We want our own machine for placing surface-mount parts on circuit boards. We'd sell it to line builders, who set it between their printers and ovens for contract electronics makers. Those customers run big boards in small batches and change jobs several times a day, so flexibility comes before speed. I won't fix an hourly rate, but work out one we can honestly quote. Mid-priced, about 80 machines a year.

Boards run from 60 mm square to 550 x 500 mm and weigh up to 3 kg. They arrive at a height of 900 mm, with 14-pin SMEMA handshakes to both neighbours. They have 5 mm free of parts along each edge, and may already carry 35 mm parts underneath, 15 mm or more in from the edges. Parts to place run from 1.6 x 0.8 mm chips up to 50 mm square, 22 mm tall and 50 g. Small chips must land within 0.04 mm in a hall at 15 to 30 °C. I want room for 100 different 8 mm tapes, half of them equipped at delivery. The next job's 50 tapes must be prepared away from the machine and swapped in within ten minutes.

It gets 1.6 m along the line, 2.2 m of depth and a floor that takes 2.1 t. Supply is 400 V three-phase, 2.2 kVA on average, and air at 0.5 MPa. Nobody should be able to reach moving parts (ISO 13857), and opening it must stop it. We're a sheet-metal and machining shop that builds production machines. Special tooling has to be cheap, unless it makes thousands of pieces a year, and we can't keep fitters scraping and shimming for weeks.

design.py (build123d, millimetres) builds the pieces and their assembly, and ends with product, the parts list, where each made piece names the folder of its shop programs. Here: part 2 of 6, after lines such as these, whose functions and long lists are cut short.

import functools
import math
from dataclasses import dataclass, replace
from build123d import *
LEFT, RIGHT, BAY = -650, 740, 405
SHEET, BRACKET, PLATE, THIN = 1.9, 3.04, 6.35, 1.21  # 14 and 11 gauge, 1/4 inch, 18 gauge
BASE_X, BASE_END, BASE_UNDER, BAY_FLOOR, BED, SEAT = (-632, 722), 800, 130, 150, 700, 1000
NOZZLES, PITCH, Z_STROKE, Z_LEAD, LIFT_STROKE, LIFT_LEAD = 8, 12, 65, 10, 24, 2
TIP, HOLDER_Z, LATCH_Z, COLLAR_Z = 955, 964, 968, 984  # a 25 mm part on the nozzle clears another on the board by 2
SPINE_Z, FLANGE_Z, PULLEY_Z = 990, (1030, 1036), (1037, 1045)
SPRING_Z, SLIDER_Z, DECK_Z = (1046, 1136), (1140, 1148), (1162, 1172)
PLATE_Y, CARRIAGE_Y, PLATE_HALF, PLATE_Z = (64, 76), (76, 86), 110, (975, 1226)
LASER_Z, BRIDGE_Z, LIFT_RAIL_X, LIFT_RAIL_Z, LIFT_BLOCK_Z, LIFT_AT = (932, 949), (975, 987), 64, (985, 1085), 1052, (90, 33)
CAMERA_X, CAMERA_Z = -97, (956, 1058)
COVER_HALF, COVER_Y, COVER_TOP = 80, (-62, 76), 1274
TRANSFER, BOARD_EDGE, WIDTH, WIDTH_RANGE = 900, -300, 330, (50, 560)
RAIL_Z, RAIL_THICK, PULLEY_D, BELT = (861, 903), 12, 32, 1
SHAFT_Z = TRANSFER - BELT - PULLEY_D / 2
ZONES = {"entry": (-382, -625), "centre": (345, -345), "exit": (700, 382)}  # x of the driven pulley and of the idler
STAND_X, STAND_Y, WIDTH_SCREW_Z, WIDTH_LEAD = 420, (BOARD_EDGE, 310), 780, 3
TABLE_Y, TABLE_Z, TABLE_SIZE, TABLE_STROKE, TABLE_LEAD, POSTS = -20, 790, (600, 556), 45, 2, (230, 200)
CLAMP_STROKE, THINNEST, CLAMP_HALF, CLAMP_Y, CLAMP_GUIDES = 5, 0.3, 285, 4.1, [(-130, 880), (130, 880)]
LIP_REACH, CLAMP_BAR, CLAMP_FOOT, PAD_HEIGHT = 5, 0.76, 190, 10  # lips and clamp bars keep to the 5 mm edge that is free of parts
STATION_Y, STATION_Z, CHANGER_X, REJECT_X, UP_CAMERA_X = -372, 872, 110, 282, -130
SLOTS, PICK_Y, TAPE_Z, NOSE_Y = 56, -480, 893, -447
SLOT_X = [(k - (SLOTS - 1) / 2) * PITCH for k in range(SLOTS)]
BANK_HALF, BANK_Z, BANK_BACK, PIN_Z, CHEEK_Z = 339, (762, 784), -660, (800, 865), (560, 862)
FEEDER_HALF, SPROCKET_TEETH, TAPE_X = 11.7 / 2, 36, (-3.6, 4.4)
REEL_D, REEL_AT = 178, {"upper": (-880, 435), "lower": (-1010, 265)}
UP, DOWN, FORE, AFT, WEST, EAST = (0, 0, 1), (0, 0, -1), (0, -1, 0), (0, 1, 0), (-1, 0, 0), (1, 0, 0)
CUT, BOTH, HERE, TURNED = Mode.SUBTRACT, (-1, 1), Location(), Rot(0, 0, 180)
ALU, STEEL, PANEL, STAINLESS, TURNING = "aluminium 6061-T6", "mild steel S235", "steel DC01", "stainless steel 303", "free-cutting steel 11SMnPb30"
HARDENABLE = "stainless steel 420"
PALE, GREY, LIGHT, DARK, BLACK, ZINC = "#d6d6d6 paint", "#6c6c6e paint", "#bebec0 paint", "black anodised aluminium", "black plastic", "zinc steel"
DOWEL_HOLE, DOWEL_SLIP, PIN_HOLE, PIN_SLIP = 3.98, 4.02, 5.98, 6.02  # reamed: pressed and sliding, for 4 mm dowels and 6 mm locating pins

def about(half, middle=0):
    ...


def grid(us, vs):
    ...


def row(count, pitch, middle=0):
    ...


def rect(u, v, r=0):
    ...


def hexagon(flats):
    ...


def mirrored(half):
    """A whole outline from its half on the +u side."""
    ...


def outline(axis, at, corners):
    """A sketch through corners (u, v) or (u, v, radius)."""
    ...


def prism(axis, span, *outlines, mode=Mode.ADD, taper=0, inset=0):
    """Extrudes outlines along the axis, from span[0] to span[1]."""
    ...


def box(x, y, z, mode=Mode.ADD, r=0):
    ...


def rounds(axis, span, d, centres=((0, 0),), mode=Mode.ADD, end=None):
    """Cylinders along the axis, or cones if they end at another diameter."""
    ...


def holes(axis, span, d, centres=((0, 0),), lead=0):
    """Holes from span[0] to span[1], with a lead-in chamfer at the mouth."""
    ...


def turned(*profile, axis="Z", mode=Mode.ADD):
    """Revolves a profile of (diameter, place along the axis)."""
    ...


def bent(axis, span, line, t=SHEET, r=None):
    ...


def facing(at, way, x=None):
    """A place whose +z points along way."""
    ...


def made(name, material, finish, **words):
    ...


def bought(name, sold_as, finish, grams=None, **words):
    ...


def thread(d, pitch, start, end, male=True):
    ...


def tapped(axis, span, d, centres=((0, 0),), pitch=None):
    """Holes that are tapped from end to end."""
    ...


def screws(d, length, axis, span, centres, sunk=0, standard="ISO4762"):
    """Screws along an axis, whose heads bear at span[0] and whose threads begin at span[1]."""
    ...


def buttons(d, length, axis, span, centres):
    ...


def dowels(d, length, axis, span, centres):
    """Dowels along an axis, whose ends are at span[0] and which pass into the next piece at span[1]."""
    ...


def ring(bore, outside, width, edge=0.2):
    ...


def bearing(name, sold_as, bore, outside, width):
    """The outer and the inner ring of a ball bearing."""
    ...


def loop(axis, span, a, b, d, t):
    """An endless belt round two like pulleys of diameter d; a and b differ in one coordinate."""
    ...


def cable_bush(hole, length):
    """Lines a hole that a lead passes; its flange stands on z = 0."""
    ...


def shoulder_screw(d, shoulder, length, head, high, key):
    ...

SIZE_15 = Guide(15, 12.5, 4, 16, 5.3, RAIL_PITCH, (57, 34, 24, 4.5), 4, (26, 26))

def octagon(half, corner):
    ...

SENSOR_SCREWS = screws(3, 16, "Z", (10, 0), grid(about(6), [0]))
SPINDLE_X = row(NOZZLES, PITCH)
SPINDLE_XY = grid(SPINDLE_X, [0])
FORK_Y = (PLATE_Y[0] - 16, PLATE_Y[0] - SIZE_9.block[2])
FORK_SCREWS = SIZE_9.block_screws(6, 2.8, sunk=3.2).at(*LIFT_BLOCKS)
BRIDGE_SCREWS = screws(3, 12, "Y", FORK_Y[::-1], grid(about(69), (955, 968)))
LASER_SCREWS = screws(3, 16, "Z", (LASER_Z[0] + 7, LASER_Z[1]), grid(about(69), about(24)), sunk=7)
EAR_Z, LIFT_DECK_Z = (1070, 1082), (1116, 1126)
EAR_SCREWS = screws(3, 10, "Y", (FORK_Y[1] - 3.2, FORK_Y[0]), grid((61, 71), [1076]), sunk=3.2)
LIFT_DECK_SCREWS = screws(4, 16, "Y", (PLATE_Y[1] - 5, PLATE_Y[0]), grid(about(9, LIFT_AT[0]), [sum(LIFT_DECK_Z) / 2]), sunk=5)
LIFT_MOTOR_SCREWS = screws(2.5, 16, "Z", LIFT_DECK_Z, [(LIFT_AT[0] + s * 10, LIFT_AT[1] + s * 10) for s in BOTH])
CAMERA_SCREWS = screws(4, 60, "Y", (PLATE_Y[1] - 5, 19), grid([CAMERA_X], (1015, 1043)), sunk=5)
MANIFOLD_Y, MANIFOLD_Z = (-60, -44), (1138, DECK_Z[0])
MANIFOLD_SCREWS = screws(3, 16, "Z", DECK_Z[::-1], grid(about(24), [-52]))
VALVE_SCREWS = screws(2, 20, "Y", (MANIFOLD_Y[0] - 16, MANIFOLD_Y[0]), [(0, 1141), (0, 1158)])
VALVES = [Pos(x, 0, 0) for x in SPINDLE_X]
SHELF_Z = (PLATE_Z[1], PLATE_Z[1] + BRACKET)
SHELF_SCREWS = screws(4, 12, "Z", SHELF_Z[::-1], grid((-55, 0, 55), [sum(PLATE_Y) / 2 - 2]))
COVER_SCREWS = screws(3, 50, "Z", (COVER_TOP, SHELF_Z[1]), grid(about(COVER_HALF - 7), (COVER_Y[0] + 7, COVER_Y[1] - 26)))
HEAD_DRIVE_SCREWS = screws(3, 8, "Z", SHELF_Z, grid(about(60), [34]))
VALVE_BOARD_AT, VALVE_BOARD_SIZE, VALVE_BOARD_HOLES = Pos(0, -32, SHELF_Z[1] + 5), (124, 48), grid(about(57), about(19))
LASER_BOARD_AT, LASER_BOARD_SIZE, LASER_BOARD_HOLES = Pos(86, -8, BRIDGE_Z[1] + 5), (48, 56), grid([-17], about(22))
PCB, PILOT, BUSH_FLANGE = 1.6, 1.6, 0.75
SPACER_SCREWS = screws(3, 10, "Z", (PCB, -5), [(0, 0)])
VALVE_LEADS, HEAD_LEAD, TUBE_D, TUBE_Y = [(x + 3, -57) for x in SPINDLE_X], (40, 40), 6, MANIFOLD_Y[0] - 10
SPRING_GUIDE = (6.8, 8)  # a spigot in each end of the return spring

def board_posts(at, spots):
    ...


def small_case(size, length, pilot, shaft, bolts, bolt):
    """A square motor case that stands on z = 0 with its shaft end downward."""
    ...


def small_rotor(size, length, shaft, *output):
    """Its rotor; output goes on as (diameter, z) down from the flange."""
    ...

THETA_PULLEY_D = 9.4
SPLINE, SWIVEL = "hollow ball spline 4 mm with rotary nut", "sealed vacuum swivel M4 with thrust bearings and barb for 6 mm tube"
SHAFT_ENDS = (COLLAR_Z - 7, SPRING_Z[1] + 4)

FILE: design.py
@bought("Theta pulley", "press-on flanged toothed pulley 1 mm pitch, 30 teeth, bore 4 R7", "aluminium", 1)
def make_theta_pulley():
    d, flange, high = THETA_PULLEY_D, THETA_PULLEY_D + 2, PULLEY_Z[1] - PULLEY_Z[0]
    with BuildPart() as p:
        turned((4, 0), (flange, 0), (flange, 1.7), (d, 1.7), (d, high - 0.7), (flange, high - 0.7), (flange, high), (4, high))
    return p.part


def spline_section(play):
    """The two ball tracks that carry the torque."""
    return [rect((s * (1.6 + play), s * 2.5), about(0.5 - play)) for s in BOTH]


def spanner_flats(across, z):
    prism("Z", z, *[rect(about(across), (s * across / 2, s * across)) for s in BOTH], mode=CUT)


@bought("Spline shaft", SPLINE, "steel", 14)
def make_spline_shaft():
    """Both threads are set with sealant, which locks them and keeps the vacuum."""
    with BuildPart() as p:
        rounds("Z", SHAFT_ENDS, 4)
        holes("Z", SHAFT_ENDS, 1.6)
        prism("Z", (COLLAR_Z + 5, SPRING_Z[1] - 1), *spline_section(0), mode=CUT)
        thread(4, 0.7, (0, 0, SHAFT_ENDS[0]), (0, 0, COLLAR_Z + 5))
        thread(4, 0.7, (0, 0, SPRING_Z[1] - 1), (0, 0, SHAFT_ENDS[1]))
    return p.part


@bought("Spline nut", SPLINE, "steel", 11)
def make_spline_nut():
    d, long = SPRING_GUIDE
    with BuildPart() as p:
        turned((4.03, SPINE_Z - 1.5), (8.2, SPINE_Z - 1.5), (8.2, SPINE_Z), (7, SPINE_Z), (7, SPRING_Z[0]), (d, SPRING_Z[0] + 0.3), (d, SPRING_Z[0] + long - 1), (d - 1, SPRING_Z[0] + long), (4.03, SPRING_Z[0] + long))
        prism("Z", (SPINE_Z, SPINE_Z + 20), *spline_section(0.015))
    return p.part


@bought("Swivel body", SWIVEL, "nickel brass", 4)
def make_swivel_body():
    with BuildPart() as p:
        turned((6.04, SLIDER_Z[0]), (9, SLIDER_Z[0]), (9, SLIDER_Z[1]), (10.6, SLIDER_Z[1]), (10.6, SLIDER_Z[1] + 4), (4, SLIDER_Z[1] + 4), (4, SLIDER_Z[1] + 11), (1.6, SLIDER_Z[1] + 11), (1.6, SLIDER_Z[1] + 1.02),
               (7.54, SLIDER_Z[1] + 1.02), (7.54, SLIDER_Z[1] - 3.02), (6.04, SLIDER_Z[1] - 3.02))
    return p.part


@bought("Swivel stem", SWIVEL, "steel", 2)
def make_swivel_stem():
    d, long = SPRING_GUIDE
    with BuildPart() as p:
        turned((4.1, SPRING_Z[1] - long), (d - 1, SPRING_Z[1] - long), (d, SPRING_Z[1] - long + 1), (d, SPRING_Z[1]), (8.8, SPRING_Z[1]), (8.8, SLIDER_Z[0] - 0.5), (6, SLIDER_Z[0] - 0.5), (6, SLIDER_Z[1] - 3),
               (7.5, SLIDER_Z[1] - 3), (7.5, SLIDER_Z[1] + 1), (1.6, SLIDER_Z[1] + 1), (1.6, SHAFT_ENDS[1] + 1.2), (4, SHAFT_ENDS[1] + 1.2), (4, SPRING_Z[1]), (4.1, SPRING_Z[1]))
        spanner_flats(8, (SPRING_Z[1], SLIDER_Z[0]))
        thread(4, 0.7, (0, 0, SPRING_Z[1]), (0, 0, SHAFT_ENDS[1] + 1.2), male=False)
    return p.part


@dataclass(frozen=True)
class Coil:
    wire: float
    outer: float
    coils: float
    free: float
    fitted: float

    def tube(self):
        with BuildPart() as p:
            rounds("Z", (0, self.fitted), self.outer)
            holes("Z", (0, self.fitted), self.outer - 2 * self.wire)
        return p.part


HOLDER_RIM, SLEEVE_Z, SLEEVE_BORE, SHANK = HOLDER_Z + 1.5, (HOLDER_Z + 2, HOLDER_Z + 10), 7, 3.97
NOZZLE_FLANGE, NECK, SPIGOT = (TIP + 5, TIP + 6.5), 5.5, 7
CUSHION, NOZZLE_TOP = 1, HOLDER_Z + 7  # the nozzle gives way in its holder when it lands
HOLDER_FLATS = 9  # holder and collar are locked against each other with two spanners
BALL_AT = 2.7  # from the axis; a ball's seat is an edge one radius from its centre


def ball_seat(d):
    return LATCH_Z + math.sqrt(1 - (BALL_AT - d / 2) ** 2) + 0.005


RETURN_COIL = Coil(0.5, 8, 40, 135, SPRING_Z[1] - SPRING_Z[0])  # 1.4 to 3.5 N and 240 to 585 MPa over the stroke
LATCH_COIL = Coil(0.7, 9, 5, 16, COLLAR_Z - SLEEVE_Z[1])
CUSHION_COIL = Coil(0.3, 3.2, 6, 9.5, SHAFT_ENDS[0] - NOZZLE_TOP)  # 1.7 to 2.1 N, against 1 N of suction on the shank


@made("Return spring", "stainless steel 304", "stainless steel")
def make_return_spring():
    return RETURN_COIL.tube()


@made("Latch spring", "stainless steel 304", "stainless steel")
def make_latch_spring():
    return LATCH_COIL.tube()


@made("Cushion spring", "stainless steel 304", "stainless steel")
def make_cushion_spring():
    """Its top coil is opened to grip the holder's bore while no nozzle is in"""
    return CUSHION_COIL.tube()


def holder_collar(flats=True):
    with BuildPart() as p:
        turned((4, 0), (9.4, 0), (10, 0.3), (10, 2.7), (9.4, 3), (4, 3))
        if flats:
            spanner_flats(HOLDER_FLATS, (0, 3))
        thread(4, 0.7, (0, 0, 0), (0, 0, 3), male=False)
    return p.part


def nozzle_holder(flats=True):
    with BuildPart() as p:
        turned((4.6, HOLDER_Z), (10, HOLDER_Z), (10, HOLDER_RIM), (6.9, HOLDER_RIM), (6.9, COLLAR_Z - 0.3), (6.3, COLLAR_Z), (4, COLLAR_Z), (4, COLLAR_Z - 9), (3.3, COLLAR_Z - 9), (3.3, HOLDER_Z + 8), (4, HOLDER_Z + 8), (4, HOLDER_Z + 0.3))
        if flats:
            spanner_flats(HOLDER_FLATS, (HOLDER_Z, HOLDER_RIM))
        holes("X", about(4), 1.8, [(0, LATCH_Z)])
        for s in BOTH:
            holes("X", (s * 4, s * 2.15), 2.1, [(0, LATCH_Z)])  # the step keeps the ball when no nozzle is in
        thread(4, 0.7, (0, 0, COLLAR_Z), (0, 0, COLLAR_Z - 9), male=False)
    return p.part


make_holder_collar = made("Holder collar", STAINLESS, "stainless steel")(holder_collar)
make_nozzle_holder = made("Nozzle holder", STAINLESS, "stainless steel")(nozzle_holder)


@made("Latch sleeve", HARDENABLE, "stainless steel")
def make_latch_sleeve():
    """Its step wedges two balls into the nozzle's groove: the spring's 4.4 N holds the nozzle with 6 N, and a pull of 15 N frees it."""
    step = ball_seat(SLEEVE_BORE)
    with BuildPart() as p:
        turned((8.4, SLEEVE_Z[0]), (10.4, SLEEVE_Z[0]), (10.4, SLEEVE_Z[1] - 1), (9.4, SLEEVE_Z[1]), (SLEEVE_BORE, SLEEVE_Z[1]), (SLEEVE_BORE, step), (8.4, step))
    return p.part


def nozzle(tip, shank=SHANK):
    """The spigot centres it in its nest, and the changer's shutter closes round the neck above the flange.
    It hangs on the balls by the upper edge of its groove, and slides up until its neck meets the holder."""
    (low, high), groove = NOZZLE_FLANGE, (ball_seat(SHANK) - 1.5 - CUSHION, ball_seat(SHANK))
    with BuildPart() as p:
        turned(*tip, (SPIGOT, low), (9, low), (9, high), (NECK, high), (NECK, HOLDER_Z - CUSHION), (shank, HOLDER_Z - CUSHION), (shank, groove[0]), (3.2, groove[0]), (3.2, groove[1]), (shank, groove[1]),
               (shank, NOZZLE_TOP - 0.4 - (shank - SHANK) / 2), (SHANK - 0.8, NOZZLE_TOP), (1.6, NOZZLE_TOP))
    return p.part


FINE_TIP = [(1.6, TIP + 4), (0.6, TIP + 4), (0.6, TIP), (1.6, TIP), (1.6, TIP + 1.5), (4.4, TIP + 4), (SPIGOT, TIP + 4)]
CUP_TIP = [(1.6, TIP + 2), (6, TIP + 2), (6, TIP), (SPIGOT, TIP)]  # 2.2 N at 80 kPa, for parts to 50 g
make_nozzle = made("Nozzle", HARDENABLE, "stainless steel")(lambda: nozzle(FINE_TIP))
make_cup_nozzle = made("Cup nozzle", HARDENABLE, "stainless steel")(lambda: nozzle(CUP_TIP))


@bought("Latch ball", "BALL 2", "steel")
def make_latch_ball():
    with BuildPart() as p:
        Sphere(1)
    return p.part


@made("Lift fork", ALU, "aluminium")
def make_lift_fork():
    with BuildPart() as p:
        prism("Y", FORK_Y, mirrored([(76, LASER_Z[1] + 2, 2), (76, EAR_Z[1], 2), (52, EAR_Z[1], 2), (52, BRIDGE_Z[0], 7)]))
        for s in (FORK_SCREWS, BRIDGE_SCREWS, EAR_SCREWS):
            s.clear()
    return p.part


@made("Sensor bridge", ALU, "aluminium")
def make_sensor_bridge():
    with BuildPart() as p:
        prism("Z", BRIDGE_Z, mirrored([(76, -44), (76, FORK_Y[0]), (62, FORK_Y[0]), (62, -36, 7)]))
        prism("Z", (LASER_Z[1], BRIDGE_Z[0]), *[rect((s * 62, s * 76), (-44, FORK_Y[0])) for s in BOTH])
        for s in (BRIDGE_SCREWS, LASER_SCREWS, SPACER_SCREWS.at(*board_posts(LASER_BOARD_AT, LASER_BOARD_HOLES))):
            s.tap()
    return p.part


@bought("Laser sensor", "laser alignment sensor for eight nozzles, 24 V, class 1", "#2a2a2c plastic", 420)
def make_laser_sensor():
    with BuildPart() as p:
        box(about(80), about(53), LASER_Z, r=3)
        box(about(60), about(39), LASER_Z, CUT, r=3)  # passes a 74 mm part
        prism("Z", LASER_Z, *[rect(about(0.6, x), (-54, -52)) for x in row(13, PITCH)], mode=CUT)  # ribs of the emitter's cover
        box(about(56), about(40), about(1.5, sum(LASER_Z) / 2), CUT)  # windows of the light sheet
        LASER_SCREWS.clear()
    return p.part


@made("Lift ear", ALU, "aluminium")
def make_lift_ear():
    with BuildPart() as p:
        box((56, LIFT_AT[0] + 11), (LIFT_AT[1] - 11, FORK_Y[0]), EAR_Z, r=2)
        tapped("Z", EAR_Z, 12, [LIFT_AT], pitch=1)  # for the nut's nose
        EAR_SCREWS.tap()
    return p.part


@made("Lift deck", ALU, DARK)
def make_lift_deck():
    with BuildPart() as p:
        box(about(15, LIFT_AT[0]), (LIFT_AT[1] - 15, PLATE_Y[0]), LIFT_DECK_Z, r=2)
        holes("Z", LIFT_DECK_Z[::-1], 18, [LIFT_AT], lead=0.3)
        LIFT_MOTOR_SCREWS.clear()
        LIFT_DECK_SCREWS.tap()
    return p.part


@made("Camera block", ALU, DARK)
def make_camera_block():
    with BuildPart() as p:
        prism("Y", (19, PLATE_Y[0]), rect(about(12, CAMERA_X), (1006, 1052), 3))
        CAMERA_SCREWS.clear()
    return p.part


@bought("Fiducial camera", "fiducial camera 24 V with lens, ring light and laser height sensor", "#55575a paint", 230)
def make_fiducial_camera():
    with BuildPart() as p:
        box(about(19, CAMERA_X), about(19), (CAMERA_Z[0], CAMERA_Z[0] + 34), r=3)
        box(about(17, CAMERA_X), (-17, 19), (CAMERA_Z[0] + 34, CAMERA_Z[1]), r=1)
        rounds("Z", (CAMERA_Z[0], CAMERA_Z[0] + 8), 32, [(CAMERA_X, 0)], CUT, 14)
        CAMERA_SCREWS.tap(11)
    return p.part


@made("Manifold", ALU, "aluminium")
def make_manifold():
    """One gallery feeds eight ejector valves."""
    middle = sum(MANIFOLD_Z) / 2 - 3
    with BuildPart() as p:
        box(about(54), MANIFOLD_Y, MANIFOLD_Z)
        holes("X", about(54), 5, [(-50, middle)])
        screws(6, 0, "X", (-55, -54), [(-50, middle)]).tap(7)
        tapped("X", (54, 46), 8, [(-50, middle)], pitch=1)
        holes("X", (46, 44), 7, [(-50, middle)])
        holes("Y", (MANIFOLD_Y[0], -51), 2.5, grid(SPINDLE_X, [middle]))
        MANIFOLD_SCREWS.tap()
        VALVE_SCREWS.at(*VALVES).tap()
    return p.part


MANIFOLD_PORTS, FITTING_LENGTH = [facing((s * 54, -50, sum(MANIFOLD_Z) / 2 - 3), (s, 0, 0)) for s in BOTH], 20


@bought("Vacuum valve", "ejector valve 10 mm, 24 V 1 W, with 0.5 W blow-off valve, filter, 5 V vacuum sensor and gasket", "#3a3c40 plastic", 30)
def make_vacuum_valve():
    with BuildPart() as p:
        box(about(5), (MANIFOLD_Y[0] - 16, MANIFOLD_Y[0]), (MANIFOLD_Z[0] - 32, MANIFOLD_Z[1]))
        rounds("Z", (MANIFOLD_Z[1], MANIFOLD_Z[1] + 6), 7, [(0, TUBE_Y)])
        VALVE_SCREWS.clear()
    return p.part


@bought("Air fitting", "push-in fitting M8x1 for 8 mm tube", "nickel brass", 10)
def make_air_fitting():
    with BuildPart() as p:
        turned((5, -6), (8, -6), (8, 0), (14, 0), (14, FITTING_LENGTH), (8, FITTING_LENGTH), (8, 3), (5, 3))
        thread(8, 1, (0, 0, 0), (0, 0, -6))
    return p.part


@bought("Air plug", "sealing plug M6", "nickel brass", 2)
def make_air_plug():
    with BuildPart() as p:
        turned((0, -5), (6, -5), (6, 0), (9, 0), (9, 3), (0, 3))
        thread(6, 1, (0, 0, 0), (0, 0, -5))
    return p.part


@made("Head shelf", "aluminium 5052-H32", DARK)
def make_head_shelf():
    with BuildPart() as p:
        box(about(COVER_HALF), COVER_Y, SHELF_Z, r=4)
        box(about(72), about(5), SHELF_Z, CUT, r=4)  # motor leads and vacuum tubes
        prism("Z", SHELF_Z, *[rect(about(2, x), (COVER_Y[0] - 2, y + 2), 1.9) for x, y in VALVE_LEADS], mode=CUT)  # open to the edge, so that the valves' leads slip in with their plugs on
        SHELF_SCREWS.clear()
        HEAD_DRIVE_SCREWS.clear()
        for s in (COVER_SCREWS, SPACER_SCREWS.at(*board_posts(VALVE_BOARD_AT, VALVE_BOARD_HOLES))):
            s.tap(BRACKET)
    return p.part


@made("Head cover", "PA12", "#38383a plastic")
def make_head_cover():
    wall = 2.5
    with BuildPart() as p:
        box(about(COVER_HALF), COVER_Y, (SHELF_Z[1], COVER_TOP), r=4)
        box(about(COVER_HALF - wall), (COVER_Y[0] + wall, COVER_Y[1] - wall), (SHELF_Z[1], COVER_TOP - wall), CUT, r=2)
        rounds("Z", (SHELF_Z[1], COVER_TOP), 11, [(s.X, s.Y) for s in COVER_SCREWS.spots])
        COVER_SCREWS.clear()
        holes("Z", (COVER_TOP, COVER_TOP - wall), TUBE_D + 2, SPINDLE_XY)
        holes("Z", (COVER_TOP, COVER_TOP - wall), 16, [HEAD_LEAD])
        prism("X", about(COVER_HALF), *[rect(about(1.5, y), (SHELF_Z[1] + 10, COVER_TOP - 10), 1.4) for y in row(9, 8, -5)], mode=CUT)  # vents
    return p.part


@bought("Head drive", "17-axis servo drive module 48 V, 4 A peak an axis, with brake output, theta step output, fused 24 V outputs and fieldbus", "aluminium", 380)
def make_head_drive():
    with BuildPart() as p:
        box(about(66), (9, 60), (SHELF_Z[1], SHELF_Z[1] + 34))
        prism("Z", (SHELF_Z[1] + 24, SHELF_Z[1] + 34), *[rect(about(2, x), (9, 60)) for x in row(16, 8)], mode=CUT)
        HEAD_DRIVE_SCREWS.tap(8)
    return p.part


def circuit_board(size, spots):
    with BuildPart() as p:
        box(about(size[0] / 2), about(size[1] / 2), (0, PCB), r=2)
        if spots:
            holes("Z", (0, PCB), 3.2, spots)
    return p.part


@made("Valve board", "FR4", "green")
def make_valve_board():
    return circuit_board(VALVE_BOARD_SIZE, VALVE_BOARD_HOLES)


@made("Laser board", "FR4", "green")
def make_laser_board():
    return circuit_board(LASER_BOARD_SIZE, LASER_BOARD_HOLES)


make_board_spacer = bought("Board spacer", "nylon spacer 3.2 x 6 x 5", "white plastic", 0.2, material="PA6")(lambda: ring(3.2, 6, 5))


# ======== Conveyor. A rail is drawn with its inner face on y = 0; s is -1 for the front rail and 1 for the rear.
# Each belt has its own motor, so nothing crosses under the board: inside its edges, parts on its underside have 40 mm.
RAIL_X = (LEFT + 4, RIGHT - 4)
FRONT_RAIL, REAR_RAIL = Pos(0, BOARD_EDGE, 0), Pos(0, BOARD_EDGE + WIDTH, 0)
DRIVEN, IDLERS = [[(zone[k], SHAFT_Z) for zone in ZONES.values()] for k in (0, 1)]
STANDS = [Pos(x, STAND_Y[0], 0) for x in about(STAND_X)] + [Pos(x, STAND_Y[1], 0) * TURNED for x in about(STAND_X)]
STAND_SCREWS = screws(6, 25, "Z", (BED + 14, BED), grid(about(42), [-10]))
LIP_SCREWS = buttons(3, 6, "Z", (RAIL_Z[1] + THIN, RAIL_Z[1]), grid(row(6, 120), [-7]))
BELT_MOTOR_SCREWS = {s: screws(3, 12, "Y", (s * 4, s * RAIL_THICK), [(x + u, z + v) for x, z in DRIVEN for u, v in grid(about(15.5), about(15.5))[:3]], sunk=4) for s in BOTH}  # a bridge covers the fourth
WIDTH_RAILS = [Pos(x, 5, BED) * Rot(0, 0, 90) for x in about(STAND_X)]
LEGS = [Pos(x, RAIL_THICK / 2, 0) for x in about(STAND_X)]
LEG_BLOCK = Pos(0, 0, BED) * Rot(0, 0, 90)
LEG_SCREWS = SIZE_15.block_screws(16, 10).at(LEG_BLOCK)
NEMA_23_SCREWS = screws(4, 12, "Z", (-5, 0), grid(about(23.57), about(23.57)))
LEAD_NUT_SCREWS = screws(4, 12, "Z", (-5, 0), grid(about(12.5), [0]))
WIDTH_MOTOR = facing((0, -20, WIDTH_SCREW_Z), AFT, EAST)
WIDTH_NUT = facing((0, -8, WIDTH_SCREW_Z), AFT, EAST)
WIDTH_PULLEY_D, STOPPER_X, SLIDE_STROKE = 24, 312, 8
TENSIONER_Z, ECCENTRIC = WIDTH_SCREW_Z + 41, 1.5
TENSIONER = STANDS[2] * facing((0, -20, TENSIONER_Z), FORE, WEST)
TENSIONER_SCREW = screws(6, 30, "Y", (-37, -20), [(0, TENSIONER_Z)])
WIDTH_SENSOR = facing((0, 0, BED + 20), AFT, EAST)  # on the left rear stand, where it sees the guide block at full width
SENSOR_X, SENSOR_Z, LEDGE = (-560, 258, 600), 880, 4
BOARD_SENSORS = [facing((x, 0, SENSOR_Z), AFT, EAST) for x in SENSOR_X]  # they look up at the board
ZONE_GAPS = [(max(a) + min(b)) / 2 for a, b in zip(ZONES.values(), list(ZONES.values())[1:])]


def rail_screws(s, stands=about(STAND_X)):
    return screws(4, 45, "Z", (RAIL_Z[1] - 5, RAIL_Z[0]), [(x + u, s * RAIL_THICK / 2) for x in stands for u in about(12)], sunk=5)


@dataclass(frozen=True)
class AirSlide:
    """A guided air cylinder with its valve: the body lies along x on z = 0, and the table on top of it runs toward +x."""
    length: float
    width: float
    height: float
    table: float
    stroke: float
    bolt: float
    mounted_across: tuple = (0,)
    carried_along: tuple = (0.8,)

    def mounting(self, length, grip):
        return screws(self.bolt, length, "Z", (-grip, 0), grid((0.5 * self.length, 0.82 * self.length), self.mounted_across))

    def carrying(self, length, grip, standard="ISO4762"):
        top = self.height + self.table
        return screws(self.bolt, length, "Z", (top + grip, top), grid([k * self.length for k in self.carried_along], about(0.3 * self.width)), standard=standard)

    def piston(self, play, end, mode):
        box((4 - play, end + play), about(self.width / 4 + play), (0.6 * self.height - play, 0.85 * self.height + play), mode)
        box((4 - play, end + play), about(self.width / 8 + play), (0.85 * self.height, self.height + 0.05), mode)

    def body(self):
        with BuildPart() as p:
            box((0, self.length), about(self.width / 2), (0, self.height))
            self.piston(0.02, self.length - 4, CUT)
            self.mounting(0, 1).tap(0.5 * self.height)
        return p.part

    def slide(self):
        with BuildPart() as p:
            box((0, self.length), about(self.width / 2), (self.height + 0.04, self.height + self.table))
            self.piston(0, self.length - 4 - self.stroke, Mode.ADD)
            self.carrying(0, 1).tap(self.table)
        return p.part


SMALL_SLIDE, CUTTER_SLIDE = AirSlide(44, 20, 14, 5, SLIDE_STROKE, 3), AirSlide(100, 80, 30, 8, 40, 5, about(22), (0.4, 0.8))
SMALL_AIR, CUTTER_AIR = "guided air cylinder, bore 8, stroke 8, with 24 V valve", "guided air cylinder, twin bore 25, stroke 40, with 24 V valve"
make_small_cylinder = bought("Small cylinder", SMALL_AIR, "aluminium", 35)(lambda: SMALL_SLIDE.body())
make_small_table = bought("Small slide", SMALL_AIR, "steel", 30)(lambda: SMALL_SLIDE.slide())
make_cutter_cylinder = bought("Cutter cylinder", CUTTER_AIR, "aluminium", 420)(lambda: CUTTER_SLIDE.body())
make_cutter_table = bought("Cutter slide", CUTTER_AIR, "steel", 350)(lambda: CUTTER_SLIDE.slide())
STOPPER_Y, STOPPER_BACK = CLAMP_Y - SMALL_SLIDE.height - SMALL_SLIDE.table, -21  # it hangs under the front rail
STOPPER = facing((STOPPER_X, STOPPER_Y, RAIL_Z[0] - 1 - SLIDE_STROKE - SMALL_SLIDE.length), AFT, UP)
STOPPER_SCREWS = SMALL_SLIDE.mounting(12, STOPPER_Y - STOPPER_BACK).at(STOPPER)
FINGER_SCREWS = SMALL_SLIDE.carrying(6, SHEET, "ISO7380").at(STOPPER)
STOPPER_BLOCK_SCREWS = screws(4, 16, "Y", (STOPPER_BACK, -RAIL_THICK), grid([STOPPER_X], (870, 886)))


def conveyor_rail(s):
    prism("Y", (0, s * RAIL_THICK), rect(RAIL_X, RAIL_Z))
    prism("Y", (0, -s * LEDGE), *[rect((min(zone) + 24, max(zone) - 24), (TRANSFER - BELT - 5, TRANSFER - BELT)) for zone in ZONES.values()])  # ledges under the belts
    bridge = mirrored([(4.5, TRANSFER - 6), (9.5, TRANSFER - 1.5), (9.5, TRANSFER - 0.3)])  # carries a 50 mm board from zone to zone
    prism("Y", (0, -s * LEDGE), *[[(x + u, z) for u, z in bridge] for x in ZONE_GAPS], *[rect(about(10, x), about(7, z), 3) for x, z in CLAMP_GUIDES])
    screws(4, 7, "Y", (-s * (LEDGE + 1), -s * LEDGE), CLAMP_GUIDES).tap()
    tapped("Y", (0, s * RAIL_THICK), 6, IDLERS)
    tapped("Y", (0, s * RAIL_THICK), 5, grid((RAIL_X[0] + 7, RAIL_X[1] - 7), about(14, sum(RAIL_Z) / 2)))
    holes("Y", (0, s * RAIL_THICK), 22, DRIVEN, lead=0.3)  # NEMA 17 pilot
    BELT_MOTOR_SCREWS[s].clear()
    rail_screws(s).clear()
    LIP_SCREWS.at(HERE if s < 0 else TURNED).tap()


@made("Front rail", ALU, DARK)
def make_front_rail():
    with BuildPart() as p:
        conveyor_rail(-1)
        STOPPER_BLOCK_SCREWS.tap()
        SENSOR_SCREWS.at(*BOARD_SENSORS).tap(RAIL_THICK)
    return p.part


@made("Rear rail", ALU, DARK)
def make_rear_rail():
    with BuildPart() as p:
        conveyor_rail(1)
    return p.part


@made("Clamp lip", "stainless steel 304", "stainless steel")
def make_clamp_lip():
    """The clamp bars press the board's edges up against the two lips."""
    with BuildPart() as p:
        box(about(325), (-RAIL_THICK, LIP_REACH), (RAIL_Z[1], RAIL_Z[1] + THIN), r=2)
        LIP_SCREWS.clear()
    return p.part


@made("Clamp bar", "stainless steel 304", "stainless steel")
def make_clamp_bar():
    """Hangs beside the belt until the table meets the pads on its two feet and lifts it with the board."""
    y, foot, top = (CLAMP_Y, CLAMP_Y + CLAMP_BAR), POST_TOP - CLAMP_STROKE + PAD_HEIGHT, RAIL_Z[1] - CLAMP_STROKE
    inner, outer = about(10, CLAMP_FOOT)
    with BuildPart() as p:
        prism("Y", y, mirrored([(inner, RAIL_Z[0], 3), (inner, foot, 2), (outer, foot, 2), (outer, RAIL_Z[0], 3), (CLAMP_HALF, RAIL_Z[0], 2), (CLAMP_HALF, top, 2)]))
        prism("Y", y, *[rect(about(2.6, x), (z - CLAMP_STROKE - 2.5, z + 2.5), 2.6) for x, z in CLAMP_GUIDES], mode=CUT)
        prism("Y", y, *[rect(about(14, x), (SENSOR_Z - 7 - CLAMP_STROKE, SENSOR_Z + 7), 1) for x in about(SENSOR_X[1])], mode=CUT)
    return p.part


@bought("Clamp pad", "slotted urethane spring strip 6 x 14, 60 Shore A, cut 20 long", "#d9a520 rubber", 2, material="TPU")
def make_clamp_pad():
    """40 N a mm. The table stops with its pins at the board's underside; the pads are then squeezed 0.3, and hold each edge with 24 N."""
    low = POST_TOP - CLAMP_STROKE
    with BuildPart() as p:
        box(about(10), about(3, CLAMP_Y + CLAMP_BAR / 2), (low, low + PAD_HEIGHT + 4))
        box(about(10), (CLAMP_Y, CLAMP_Y + CLAMP_BAR), (low + PAD_HEIGHT, low + PAD_HEIGHT + 4), CUT)
    return p.part


make_clamp_screw = bought("Clamp bar screw", "low-head shoulder screw 5 x 1, M4, with locking patch", "stainless steel", 2)(lambda: shoulder_screw(4, 5, 1, 9, 3, 2.5))


@made("Stopper block", ALU, "aluminium")
def make_stopper_block():
    with BuildPart() as p:
        prism("X", about(10, STOPPER_X), [(STOPPER_BACK, 822), (STOPPER_Y, 822), (STOPPER_Y, RAIL_Z[0]), (-RAIL_THICK, RAIL_Z[0]), (-RAIL_THICK, 893), (STOPPER_BACK, 893)])
        STOPPER_SCREWS.clear()
        STOPPER_BLOCK_SCREWS.clear()
    return p.part


@made("Stopper finger", "stainless steel 304", "stainless steel")
def make_stopper_finger():
    """Rises in line with the clamp bar, and stops the board by its free edge."""
    with BuildPart() as p:
        prism("Y", (CLAMP_Y, CLAMP_Y + SHEET), rect(about(10, STOPPER_X), (837, RAIL_Z[1] - 0.5 - SLIDE_STROKE), 1))
        FINGER_SCREWS.clear()
    return p.part


def stand():
    prism("Y", (-20, 0), mirrored([(52, BED), (52, BED + 14), (30, BED + 14, 5), (30, RAIL_Z[0])]))
    STAND_SCREWS.clear()
    rail_screws(-1, [0]).tap()


@made("Bearing stand", ALU, DARK)
def make_bearing_stand():
    with BuildPart() as p:
        stand()
        holes("Y", (0, -5), 15.99, [(0, WIDTH_SCREW_Z)], lead=0.3)
        holes("Y", (0, -20), 13, [(0, WIDTH_SCREW_Z)])
        TENSIONER_SCREW.tap(20)
        SENSOR_SCREWS.at(WIDTH_SENSOR).tap()
    return p.part


@made("Motor stand", ALU, DARK)
def make_motor_stand():
    with BuildPart() as p:
        stand()
        holes("Y", (-20, 0), 38.1, [(0, WIDTH_SCREW_Z)], lead=0.3)  # NEMA 23 pilot
        NEMA_23_SCREWS.at(WIDTH_MOTOR).tap()
    return p.part


@made("Rail leg", ALU, DARK)
def make_rail_leg():
    foot = BED + SIZE_15.block[2]
    with BuildPart() as p:
        prism("X", about(22), mirrored([(20, foot), (20, foot + 10), (8, foot + 10), (8, RAIL_Z[0])]))
        holes("Y", (-8, 8), 16, [(0, WIDTH_SCREW_Z)], lead=0.3)
        LEG_SCREWS.clear()
        LEAD_NUT_SCREWS.at(WIDTH_NUT).tap()
        rail_screws(0, [0]).tap()
    return p.part


PULLEY_RIM = [(PULLEY_D, 0.25), (PULLEY_D, 3.9), (PULLEY_D + 1.6, 3.9), (PULLEY_D + 1.6, 4.9)]


@made("Drive pulley", ALU, "aluminium")
def make_drive_pulley():
    """Pressed on the motor's shaft."""
    with BuildPart() as p:
        turned((4.98, 0.55), (5.58, 0.25), *PULLEY_RIM, (16, 4.9), (16, 9), (4.98, 9))
    return p.part


IDLER = "sealed belt idler 32 x 4 on an M6 stud with locking patch"


@bought("Idler stud", IDLER, "steel", 7)
def make_idler_stud():
    with BuildPart() as p:
        turned((0, -9), (6, -9), (6, 0), (11, 0), (11, 0.22), (8, 0.22), (8, 4.93), (11, 4.93), (11, 7.5), (0, 7.5))
        prism("Z", (7.5, 4), hexagon(4), mode=CUT)
        thread(6, 1, (0, 0, 0), (0, 0, -9))
    return p.part


@bought("Idler wheel", IDLER, "aluminium", 14)
def make_idler_wheel():
    with BuildPart() as p:
        turned((8.04, 0.25), *PULLEY_RIM, (8.04, 4.9))
    return p.part


make_width_outer, make_width_inner = bearing("Width bearing", "BEARING 688", 8, 16, 5)
BELT_STRETCH = 1.03
EDGE_BELTS = {name: bought(f"{name.title()} belt", f"antistatic urethane stretch belt 3.5 x 1, cut {round((2 * abs(a - b) + math.pi * PULLEY_D) / BELT_STRETCH)} long and heat-spliced in place", "#1f8a62 rubber", 8, material="TPU")(
    functools.partial(loop, "Y", about(1.75), (a, SHAFT_Z), (b, SHAFT_Z), PULLEY_D, BELT)) for name, (a, b) in ZONES.items()}
BELT_STEPPER = "stepper motor NEMA 17, 48 V drive, 0.5 N m"


@bought("Belt motor", BELT_STEPPER, "black paint", 270)
def make_belt_motor():
    return small_case(42, 46, 22, 5, grid(about(15.5), about(15.5)), 3)


@bought("Belt rotor", BELT_STEPPER, "steel", 55)
def make_belt_rotor():
    return small_rotor(42, 46, 5, (5, -RAIL_THICK - 9))


def stepper_case():
    """NEMA 23; the shaft end is on z = 0 and points up."""
    with BuildPart() as p:
        box(about(28.2), about(28.2), (-5, 0), r=3)
        prism("Z", (-5, -56), octagon(28.2, 15.5))
        turned((0, 0), (38.08, 0), (38.08, 1.6), (0, 1.6))
        holes("Z", (1.6, -12), 12.04)
        holes("Z", (-12, -46), 28.04)
        NEMA_23_SCREWS.clear()
    return p.part


def lead_screw(*profile):
    with BuildPart() as p:
        turned((0, profile[0][1]), *profile, (0, profile[-1][1]))
    return p.part

def lead_nut():
    with BuildPart() as p:
        turned((12.04, -5), (34, -5), (34, 0), (15.98, 0), (15.98, 16), (12.04, 16))
        LEAD_NUT_SCREWS.clear()
    return p.part


def width_thread():
    """From the front stand's outer face: the thread, a stop collar at each end of the nut's travel, and the rear journal."""
    first, last = [20 + w + RAIL_THICK / 2 + end for w, end in zip(WIDTH_RANGE, (-13, 8))]
    far = 20 + STAND_Y[1] - STAND_Y[0]
    return [(12, first - 6), (15.5, first - 6), (15.5, first), (12, first), (12, last), (15.5, last), (15.5, last + 6), (10, last + 6), (10, far), (8, far), (8, far + 37)]


STEPPER_ROTOR = [(28, -45.98), (28, -12.02), (12, -12.02)]
WIDTH_STEPPER = "stepper motor NEMA 23, 1 N m, with lead screw Tr12x3 as its shaft, nut and stop collars"
TABLE_STEPPER = "stepper motor NEMA 23, 1 N m, with lead screw Tr12x2 as its shaft, and nut"
SECOND_SCREW = "lead screw Tr12x3 with turned ends, nut and stop collars"
make_width_motor = bought("Width motor", WIDTH_STEPPER, "black paint", 520)(stepper_case)
make_width_screw = bought("Width screw", WIDTH_STEPPER, "steel", 720)(lambda: lead_screw(*STEPPER_ROTOR, *width_thread()))
make_width_nut = bought("Width nut", WIDTH_STEPPER, "bronze", 45)(lead_nut)
make_second_screw = bought("Second screw", SECOND_SCREW, "steel", 540)(lambda: lead_screw((8, 15), (8, 20), (10, 20), (10, 24), (12, 24), *width_thread()))
make_second_nut = bought("Second nut", SECOND_SCREW, "bronze", 45)(lead_nut)
make_table_motor = bought("Table motor", TABLE_STEPPER, "black paint", 520)(stepper_case)
make_table_screw = bought("Table screw", TABLE_STEPPER, "steel", 310)(lambda: lead_screw(*STEPPER_ROTOR, (12, TABLE_Z + TABLE_STROKE + 18 - BED)))
make_table_nut = bought("Table nut", TABLE_STEPPER, "bronze", 45)(lead_nut)


@bought("Width pulley", "press-on flanged toothed pulley 3 mm pitch, 26 teeth, bore 8 R7", "aluminium", 16)
def make_width_pulley():
    d, flange = WIDTH_PULLEY_D, WIDTH_PULLEY_D + 6
    with BuildPart() as p:
        turned((9, 0), (flange, 0), (flange, 1.5), (d, 1.5), (d, 12.5), (flange, 12.5), (flange, 14), (8, 14), (8, 0.5))
    return p.part


@bought("Width belt", "toothed belt 3 mm pitch, 600 teeth, 9 wide", "black rubber", 36, material="rubber")
def make_width_belt():
    centres = outline("Y", -4.5, [(-STAND_X, WIDTH_SCREW_Z), (STAND_X, WIDTH_SCREW_Z), (ECCENTRIC - STAND_X, TENSIONER_Z)]).outer_wire()
    with BuildPart() as p:
        extrude(Face(centres.offset_2d(WIDTH_PULLEY_D / 2 + 1.5)), 9, dir=AFT)
        extrude(Face(centres.offset_2d(WIDTH_PULLEY_D / 2)), 9, dir=AFT, mode=CUT)
    return p.part


TENSION_ROLLER = "sealed tension roller 24 x 11 on an eccentric hub for an M6 screw"


@bought("Tensioner hub", TENSION_ROLLER, "steel", 20)
def make_tensioner_hub():
    """Turned by its flats until the belt is taut, which takes up 3 mm, and clamped by its screw."""
    with BuildPart() as p:
        turned((0, 0), (19, 0), (19, 4.47), (14, 4.47), (14, 15.53), (17, 15.53), (17, 17), (0, 17))
        spanner_flats(17, (0, 4.47))
        holes("Z", (0, 17), 6.2, [(-ECCENTRIC, 0)])
    return p.part


make_tension_roller = bought("Tension roller", TENSION_ROLLER, "steel", 22)(lambda: ring(14.04, WIDTH_PULLEY_D, 11))


@bought("Circuit board", "pasted circuit board 400 x 329 x 1.6", "#17703c plastic", 390, material="FR4", prop=True)
def make_work_board():
    with BuildPart() as p:
        box((STOPPER_X - 412, STOPPER_X - 12), (BOARD_EDGE + 0.5, BOARD_EDGE + WIDTH - 0.5), (TRANSFER, TRANSFER + PCB))
    return p.part


# ======== Support table and stations
POST_XY = grid(about(POSTS[0]), about(POSTS[1], TABLE_Y))
POST_PLACES = [Pos(x, y, 0) for x, y in POST_XY]
BUSH_LENGTH, POST_TOP = 37, TABLE_Z + PLATE + TABLE_STROKE
JOURNAL, JOURNAL_Z, RELIEF = 15.98, (TABLE_Z - BUSH_LENGTH, POST_TOP - 1), 2
BUSH_SCREWS = screws(4, 12, "Z", (TABLE_Z + PLATE, TABLE_Z), grid(about(19), [0]))
POST_SCREWS = screws(6, 12, "Z", (POST_TOP + 3, POST_TOP), [(0, 0)])
TABLE_MOTOR, TABLE_NUT, TABLE_LEAD_AT = Pos(0, TABLE_Y, BED), Pos(0, TABLE_Y, TABLE_Z), (-35, TABLE_Y)
make_table_bush = cable_bush(9, PLATE)
MOTOR_PLATE_SCREWS = screws(6, 16, "Z", (BED + PLATE, BED), grid(about(50), about(50, TABLE_Y)))
TABLE_SENSOR = Pos(27, TABLE_Y, TABLE_Z - 15) * Rot(0, 0, 90)  # sees the table when it is down
SENSOR_BRACKET_SCREWS = screws(4, 8, "Z", (BED + PLATE + BRACKET, BED + PLATE), grid([55], about(7, TABLE_Y)))
PIN_XY, PIN_LENGTH = grid((-40, 160), (-190, -90)), RAIL_Z[1] - THINNEST - POST_TOP
STATION_SCREWS = screws(6, 12, "Z", (BED + BRACKET, BED), grid((30, 165, 300), [STATION_Y - 33]))
NEST_DROP = Z_STROKE - 1
CHANGER_TOP, SHUTTER_Z = NOZZLE_FLANGE[0] - NEST_DROP, NOZZLE_FLANGE[1] - NEST_DROP + 0.5
CHANGER_STEP = SHUTTER_Z - SMALL_SLIDE.height - SMALL_SLIDE.table
NESTS = grid(row(6, 2 * PITCH, CHANGER_X), about(9, STATION_Y + 6))
SHUTTER = Pos(CHANGER_X + 125, STATION_Y + 6, CHANGER_STEP) * TURNED
SHUTTER_MOUNT = SMALL_SLIDE.mounting(16, CHANGER_STEP - STATION_Z + BRACKET).at(SHUTTER)
SHUTTER_SCREWS = SMALL_SLIDE.carrying(5, THIN, "ISO7380").at(SHUTTER)
HOLD_DOWNS = grid(row(3, 4 * PITCH, CHANGER_X + 4), [STATION_Y + 6])  # no nest is more than 19 mm from one
CHANGER_SCREWS = screws(4, 10, "Z", (STATION_Z - BRACKET, STATION_Z), grid((CHANGER_X - 90, CHANGER_X + 48), [STATION_Y + 6]))
REJECT_SCREWS = buttons(3, 5, "Z", (STATION_Z + THIN, STATION_Z), grid(about(14, REJECT_X), [STATION_Y + 6]))
UP_CAMERA_SCREWS = screws(6, 20, "Z", (BED + 10, BED), grid(about(44, UP_CAMERA_X), [STATION_Y]))


@made("Support table", "stainless steel 430", "stainless steel")
def make_support_table():
    with BuildPart() as p:
        box(about(TABLE_SIZE[0] / 2), about(TABLE_SIZE[1] / 2, TABLE_Y), (TABLE_Z, TABLE_Z + PLATE), r=10)
        holes("Z", (TABLE_Z, TABLE_Z + PLATE), 17, POST_XY)
        holes("Z", (TABLE_Z, TABLE_Z + PLATE), 16.5, [(0, TABLE_Y)])
        BUSH_SCREWS.at(*POST_PLACES).clear()
        LEAD_NUT_SCREWS.at(TABLE_NUT).tap(PLATE)
    return p.part


def table_post(d=JOURNAL):
    """The bushing's balls run on its journal, which is case-hardened and ground."""
    stop, top = JOURNAL_Z
    journal = [(15.4, stop), (15.4, stop + RELIEF), (d, stop + RELIEF), (d, top)]
    with BuildPart() as p:
        turned((0, BED - 14), (8, BED - 14), (10, BED - 13), (10, BED - 3.15), (7.7, BED - 3.15), (7.7, BED), (24, BED), (24, stop), *journal, (14, POST_TOP), (0, POST_TOP))
        holes("X", about(13), 6.5, [(0, BED + 25)])  # for a tommy bar
        POST_SCREWS.tap()
        thread(10, 1.5, (0, 0, BED - 3.15), (0, 0, BED - 14))
    return p.part


make_table_post = made("Table post", "case-hardening steel 16MnCr5", "steel")(table_post)


@made("Stop washer", TURNING, ZINC)
def make_stop_washer():
    return ring(6.6, 24, 3, 0.3)


@bought("Ball bushing", "flanged linear ball bushing 16 x 28 x 37", "steel", 110)
def make_ball_bushing():
    with BuildPart() as p:
        rounds("Z", (TABLE_Z - BUSH_LENGTH, TABLE_Z), 28)
        box(about(24), about(16), (TABLE_Z - 8, TABLE_Z), r=12)
        holes("Z", (TABLE_Z, TABLE_Z - BUSH_LENGTH), 16)
        BUSH_SCREWS.tap(8)
    return p.part


@made("Motor plate", STEEL, ZINC)
def make_motor_plate():
    with BuildPart() as p:
        box(about(62), about(62, TABLE_Y), (BED, BED + PLATE), r=6)
        holes("Z", (BED, BED + PLATE), 38.4, [(0, TABLE_Y)])
        holes("Z", (BED, BED + PLATE), 9, [TABLE_LEAD_AT])
        MOTOR_PLATE_SCREWS.clear()
        NEMA_23_SCREWS.at(TABLE_MOTOR).tap(PLATE)
        SENSOR_BRACKET_SCREWS.tap(PLATE)
    return p.part


@made("Sensor bracket", PANEL, ZINC)
def make_sensor_bracket():
    top = TABLE_SENSOR.position.Z - BRACKET
    with BuildPart() as p:
        bent("Y", about(14, TABLE_Y), [(20, top), (40, top), (40, BED + PLATE), (62, BED + PLATE)], BRACKET)
        SENSOR_BRACKET_SCREWS.clear()
        SENSOR_SCREWS.at(TABLE_SENSOR).tap(BRACKET)
    return p.part


@made("Support pin", ALU, "aluminium")
def make_support_pin():
    with BuildPart() as p:
        turned((0, 4), (12.1, 4), (12.1, 0), (20, 0), (20, 10), (9, 16), (9, PIN_LENGTH - 8), (3, PIN_LENGTH), (0, PIN_LENGTH))
    return p.part


@bought("Pin magnet", "MAGNET 12x4", "nickel steel")
def make_pin_magnet():
    with BuildPart() as p:
        rounds("Z", (0, 4), 12)
    return p.part


@made("Station bracket", PANEL, "black paint")
def make_station_bracket():
    with BuildPart() as p:
        bent("X", (5, 319), [(STATION_Y - 43, BED), (STATION_Y - 15, BED), (STATION_Y - 15, STATION_Z - BRACKET), (STATION_Y + 34, STATION_Z - BRACKET)], BRACKET)
        for s in (STATION_SCREWS, CHANGER_SCREWS, SHUTTER_MOUNT):
            s.clear()
        REJECT_SCREWS.tap(BRACKET)
    return p.part


@made("Changer block", ALU, DARK)
def make_changer_block():
    with BuildPart() as p:
        prism("Y", about(18, STATION_Y + 6), [(CHANGER_X - 102, STATION_Z), (CHANGER_X + 127, STATION_Z), (CHANGER_X + 127, CHANGER_STEP), (CHANGER_X + 70, CHANGER_STEP), (CHANGER_X + 70, CHANGER_TOP), (CHANGER_X - 102, CHANGER_TOP)])
        holes("Z", (CHANGER_TOP, CHANGER_TOP - 7), SPIGOT + 0.2, NESTS, lead=0.3)
        screws(3, 5.5, "Z", (CHANGER_TOP + 1, CHANGER_TOP), HOLD_DOWNS).tap()
        CHANGER_SCREWS.tap()
        SHUTTER_MOUNT.clear()
    return p.part


@made("Changer shutter", "stainless steel 304", "stainless steel")
def make_changer_shutter():
    """Keyholes: the narrow end holds a nozzle down while the holder is pulled off it, and the wide end frees it.
    It slides under the heads of three shoulder screws, which take that pull."""
    z, half = (SHUTTER_Z, SHUTTER_Z + THIN), NECK / 2 + 0.4
    with BuildPart() as p:
        box((CHANGER_X - 70, CHANGER_X + 97), about(18, STATION_Y + 6), z, r=2)
        holes("Z", z, 11, [(x + SLIDE_STROKE, y) for x, y in NESTS])
        prism("Z", z, *[rect((x - half, x + SLIDE_STROKE), about(half, y), half) for x, y in NESTS], mode=CUT)
        prism("Z", z, *[rect((x - 2.15, x + SLIDE_STROKE + 2.15), about(2.15, y), 2.15) for x, y in HOLD_DOWNS], mode=CUT)
        SHUTTER_SCREWS.clear()
    return p.part


make_shutter_screw = bought("Shutter screw", "low-head shoulder screw 4 x 3.3, M3, with locking patch", "stainless steel", 1)(lambda: shoulder_screw(3, 4, 3.3, 7, 2, 2))


@bought("Calibration target", "chrome-on-glass dot target 16 x 16 x 2", "clear", 1, material="glass")
def make_calibration_target():
    with BuildPart() as p:
        box(about(8, CHANGER_X - 92), about(8, STATION_Y + 6), (CHANGER_TOP, CHANGER_TOP + 2))
    return p.part


def pan(x, y, z, t):
    """An open box folded from one blank."""
    inset = 2 * t + 0.3
    bent("Y", (y[0] + inset, y[1] - inset), [(x[0], z[1]), (x[0], z[0]), (x[1], z[0]), (x[1], z[1])], t)
    bent("X", (x[0] + inset, x[1] - inset), [(y[0], z[1]), (y[0], z[0]), (y[1], z[0]), (y[1], z[1])], t)


@made("Reject box", "stainless steel 304", "stainless steel")
def make_reject_box():
    with BuildPart() as p:
        pan(about(35, REJECT_X), about(24, STATION_Y + 6), (STATION_Z, STATION_Z + 15), THIN)
        REJECT_SCREWS.clear()
    return p.part


@bought("Upward camera", "part recognition camera 24 V, 54 mm field, with ring light", "#202124 paint", 1400)
def make_upward_camera():
    with BuildPart() as p:
        box(about(52, UP_CAMERA_X), about(36, STATION_Y), (BED, BED + 10), r=4)
        box(about(36, UP_CAMERA_X), about(36, STATION_Y), (BED + 10, 885), r=4)
        rounds("Z", (885, 860), 66, [(UP_CAMERA_X, STATION_Y)], CUT, 34)
        UP_CAMERA_SCREWS.clear()
    return p.part


# ======== Feeder bank with its tape cutter, the same at the front and the rear
CHEEK_X, LEFT_CHEEK = (BANK_HALF, BANK_HALF + PLATE), Pos(-2 * BANK_HALF - PLATE, 0, 0)
KEEL, WEB_X, RIM_X, SHELL_X = (-FEEDER_HALF, 4 - FEEDER_HALF), (-FEEDER_HALF, 2.1 - FEEDER_HALF), FEEDER_HALF - 0.2, FEEDER_HALF - 1.2  # the tape has 8.4 between web and shell
BOARD_X, BOARD_Y, BOARD_Z = (-2, -2 + PCB), (-800, -684), (700, 740)
LATCH_GROOVE = (BANK_BACK + 8, BANK_BACK + 14)
CUTTER, CUTTER_LEAD, CUTTER_BED_Z = Pos(0, -770, 564) * Rot(0, 0, 90), (-785, 620), (554, 574)
make_cheek_bush = cable_bush(14, PLATE)
CUTTER_MOUNT, CUTTER_SEAT = CUTTER_SLIDE.mounting(20, CUTTER.position.Z - CUTTER_BED_Z[0]).at(CUTTER), CUTTER_SLIDE.width + 2
BLADE, BLADE_HALF, BLADE_Z, BLADE_Y, BLADE_RAKE, BLADE_BEVEL = 12.5, 337, 602, (-745, -654), 15, 60
BLADE_TAIL, SHEAR_GAP, ANVIL_Y, GUIDE_Y = 331, 0.05, (-632, -594), -707
ANVIL_Z, GUIDE_Z = BLADE_Z + BLADE + SHEAR_GAP + BLADE / 2, BLADE_Z - 8
BLADE_SCREWS = CUTTER_SLIDE.carrying(20, BLADE).at(CUTTER)
STOP_PLATE_SCREWS = screws(6, 25, "Y", (NOSE_Y + 12, NOSE_Y), grid(row(5, 144), [771]))
DEFLECTOR_Y, DEFLECTOR_EAR = NOSE_Y + 27, (790, 850)
DEFLECTOR_SCREWS = screws(3, 8, "Y", (DEFLECTOR_Y + SHEET, DEFLECTOR_Y), grid([sum(CHEEK_X) / 2], (800, 840)))
CHUTE, APRON = Pos(0, -550, 688) * Rot(38, 0, 0), Pos(0, -945, 583) * Rot(236, 0, 0)
TRAYS = [Pos(0, y, z - 93) * Rot(180, 0, 0) for y, z in REEL_AT.values()]
DECKS = {"front": HERE, "rear": TURNED}
GUARD_BAR_D, GUARD_BAR_RADIUS, GRIP_AT = 10, 18, (-775, 898)
GUARD_BAR_X, GUARD_BAR_Y, GUARD_BAR_Z = CHEEK_X[1] + GUARD_BAR_D / 2, -700, (810, 960)


def both_sides(d, length, centres, x=CHEEK_X[::-1], sunk=0, standard="ISO4762"):
    """Screws from outside, through the right and through the left side."""
    return [screws(d, length, "X", (s * x[0], s * x[1]), centres, sunk, standard) for s in (1, -1)]


def channel_screws(place, along):
    return both_sides(3, 10, [((place * Pos(0, y, 13)).position.Y, (place * Pos(0, y, 13)).position.Z) for y in along])


BANK_SCREWS = both_sides(6, 20, grid((-630, -470), [771]))
STRIP_SCREWS = both_sides(4, 12, grid([-682], (702, 738)))
CUTTER_BED_SCREWS = both_sides(5, 16, grid((-745, -675), [568]))
ANVIL_SCREWS, GUIDE_SCREWS = both_sides(5, 16, grid((-613, -601), [ANVIL_Z])), both_sides(5, 16, grid(about(15, GUIDE_Y), [GUIDE_Z]))
# Anvil and blade guides are dowelled to the same cheeks; the guides are reamed with them once the gap between the two edges is set.
ANVIL_DOWELS, GUIDE_DOWELS = both_sides(4, 16, [(-625, ANVIL_Z)]), both_sides(4, 16, grid(about(35, GUIDE_Y), [GUIDE_Z]))
DUCT_WALLS, DUCT_HALF, DUCT_HOLES = [Pos(0, -659, 522) * Rot(-90, 0, 0), Pos(0, -619, 545) * Rot(-104, 0, 0)], 70, (-62, -46)
DUCT_SCREWS = [channel_screws(place, DUCT_HOLES) for place in DUCT_WALLS]
SHROUD_Z, SHROUD_EAR = 634, (-738, -696)
SHROUD_SCREWS = both_sides(3, 10, grid(about(13, sum(SHROUD_EAR) / 2), [SHROUD_Z + 13]))
FLOAT_AT = (-600, TAPE_Z + 6)  # a beam across the bank, broken by a feeder or tape that stands up into the head's way
FLOAT_SENSORS = [facing((s * CHEEK_X[1], *FLOAT_AT), (s, 0, 0), AFT) for s in BOTH]
CHUTE_SCREWS, APRON_SCREWS = channel_screws(CHUTE, about(76)), channel_screws(APRON, about(28))
TRAY_SIDE_SCREWS = [s for place in TRAYS for s in channel_screws(place, about(30))]
EAR_X, EAR_Y = (CHEEK_X[1] + PLATE, CHEEK_X[1]), (-628, -508)
BANK_EAR_SCREWS = both_sides(6, 12, grid(about(35, sum(EAR_Y) / 2), [745]), EAR_X)
DOCK_X, DOCK_PLATE, EAR_EDGE, EAR_MIDDLE = (362, 470), 12.7, BAY - 7, 381  # the ears pass between the columns
DOCK_TOP = BED + DOCK_PLATE
DOCK_SCREWS = [screws(8, 25, "Z", (DOCK_TOP, BED), grid([s * 452], about(35, sum(EAR_Y) / 2))) for s in (1, -1)]
EAR_CLAMP_SCREWS = [screws(8, 16, "Z", (DOCK_TOP + PLATE, DOCK_TOP), grid([s * EAR_MIDDLE], about(35, sum(EAR_Y) / 2))) for s in (1, -1)]
DOCK_PINS = dowels(6, 20, "Z", (BED + 20, DOCK_TOP), grid(about(EAR_MIDDLE), [EAR_Y[1] - 11]))
TROLLEY_SWITCH_AT, TROLLEY_MAGNET_AT = (EAR_EDGE + 18, sum(EAR_Y) / 2), (EAR_EDGE - 8, sum(EAR_Y) / 2)  # face to face once the trolley is home
TROLLEY_SWITCH_SCREWS = screws(4, 25, "Z", (DOCK_TOP + 18, DOCK_TOP), grid(TROLLEY_SWITCH_AT[:1], about(12, TROLLEY_SWITCH_AT[1])))
TROLLEY_MAGNET_SCREWS = screws(4, 16, "Z", (DOCK_TOP + PLATE + 11, DOCK_TOP + PLATE), grid(TROLLEY_MAGNET_AT[:1], about(12, TROLLEY_MAGNET_AT[1])))
GUARD_SCREWS = both_sides(4, 8, grid([-780], about(70, 763)), (CHEEK_X[1] + SHEET, CHEEK_X[1]), standard="ISO7380")
GUARD_BAR_SCREWS = both_sides(4, 16, grid([GUARD_BAR_Y], (820, 845)), (CHEEK_X[1] + GUARD_BAR_D, CHEEK_X[1]))
SPLICE_Y, SPLICE_Z = (-795, -765), (519, 599)
SPLICE_SCREWS = [both_sides(6, 12, grid([sum(SPLICE_Y) / 2], pair), (CHEEK_X[1] + 6, CHEEK_X[1]), sunk=18) for pair in ((570, 588), (530, 548))]


def right(pair):
    return pair[0]


@made("Bank plate", ALU, "aluminium")
def make_bank_plate():
    with BuildPart() as p:
        box(about(BANK_HALF), (BANK_BACK, NOSE_Y), BANK_Z)
        prism("Y", (BANK_BACK, NOSE_Y), *[rect((x + KEEL[0] - 0.15, x + KEEL[1] + 0.15), (BANK_Z[1] - 4, BANK_Z[1])) for x in SLOT_X], mode=CUT)
        box(about(BANK_HALF), LATCH_GROOVE, (BANK_Z[0], BANK_Z[0] + 1.5), CUT)
        for s in (*BANK_SCREWS, STOP_PLATE_SCREWS):
            s.tap()
    return p.part


@made("Stop plate", ALU, "aluminium")
def make_stop_plate():
    with BuildPart() as p:
        prism("Y", (NOSE_Y, NOSE_Y + 12), rect(about(BANK_HALF), (BANK_Z[0], 880)))
        holes("Y", (NOSE_Y, NOSE_Y + 12), 4.1, grid(SLOT_X, PIN_Z))
        STOP_PLATE_SCREWS.clear()
    return p.part


@made("Bank cheek", STEEL, GREY)
def make_bank_cheek():
    y, z = FLOAT_AT
    with BuildPart() as p:
        prism("X", CHEEK_X, [(-800, CHEEK_Z[0], 4), (NOSE_Y + 12, CHEEK_Z[0], 4), (NOSE_Y + 12, 740, 10), (DEFLECTOR_Y, 760, 10), (DEFLECTOR_Y, CHEEK_Z[1], 4), (y + 16, CHEEK_Z[1], 10), (y + 16, z + 9, 4),
                             (y - 16, z + 9, 4), (y - 16, CHEEK_Z[1], 10), (-735, CHEEK_Z[1], 10), (-755, 915, 12), (-800, 915, 12)])
        for pair in (BANK_SCREWS, STRIP_SCREWS, CUTTER_BED_SCREWS, ANVIL_SCREWS, GUIDE_SCREWS, CHUTE_SCREWS, SHROUD_SCREWS, *DUCT_SCREWS):
            right(pair).clear()
        for pair in (BANK_EAR_SCREWS, GUARD_SCREWS, GUARD_BAR_SCREWS, SPLICE_SCREWS[0]):
            right(pair).tap(PLATE)
        DEFLECTOR_SCREWS.tap()
        tapped("X", CHEEK_X, 6, [GRIP_AT])
        holes("X", CHEEK_X, 14, [CUTTER_LEAD])
        holes("X", CHEEK_X, 4.5, [FLOAT_AT])
        SENSOR_SCREWS.at(FLOAT_SENSORS[1]).tap(PLATE)
        for pair in (ANVIL_DOWELS, GUIDE_DOWELS):
            right(pair).bore(DOWEL_HOLE, 0, PLATE)
    return p.part
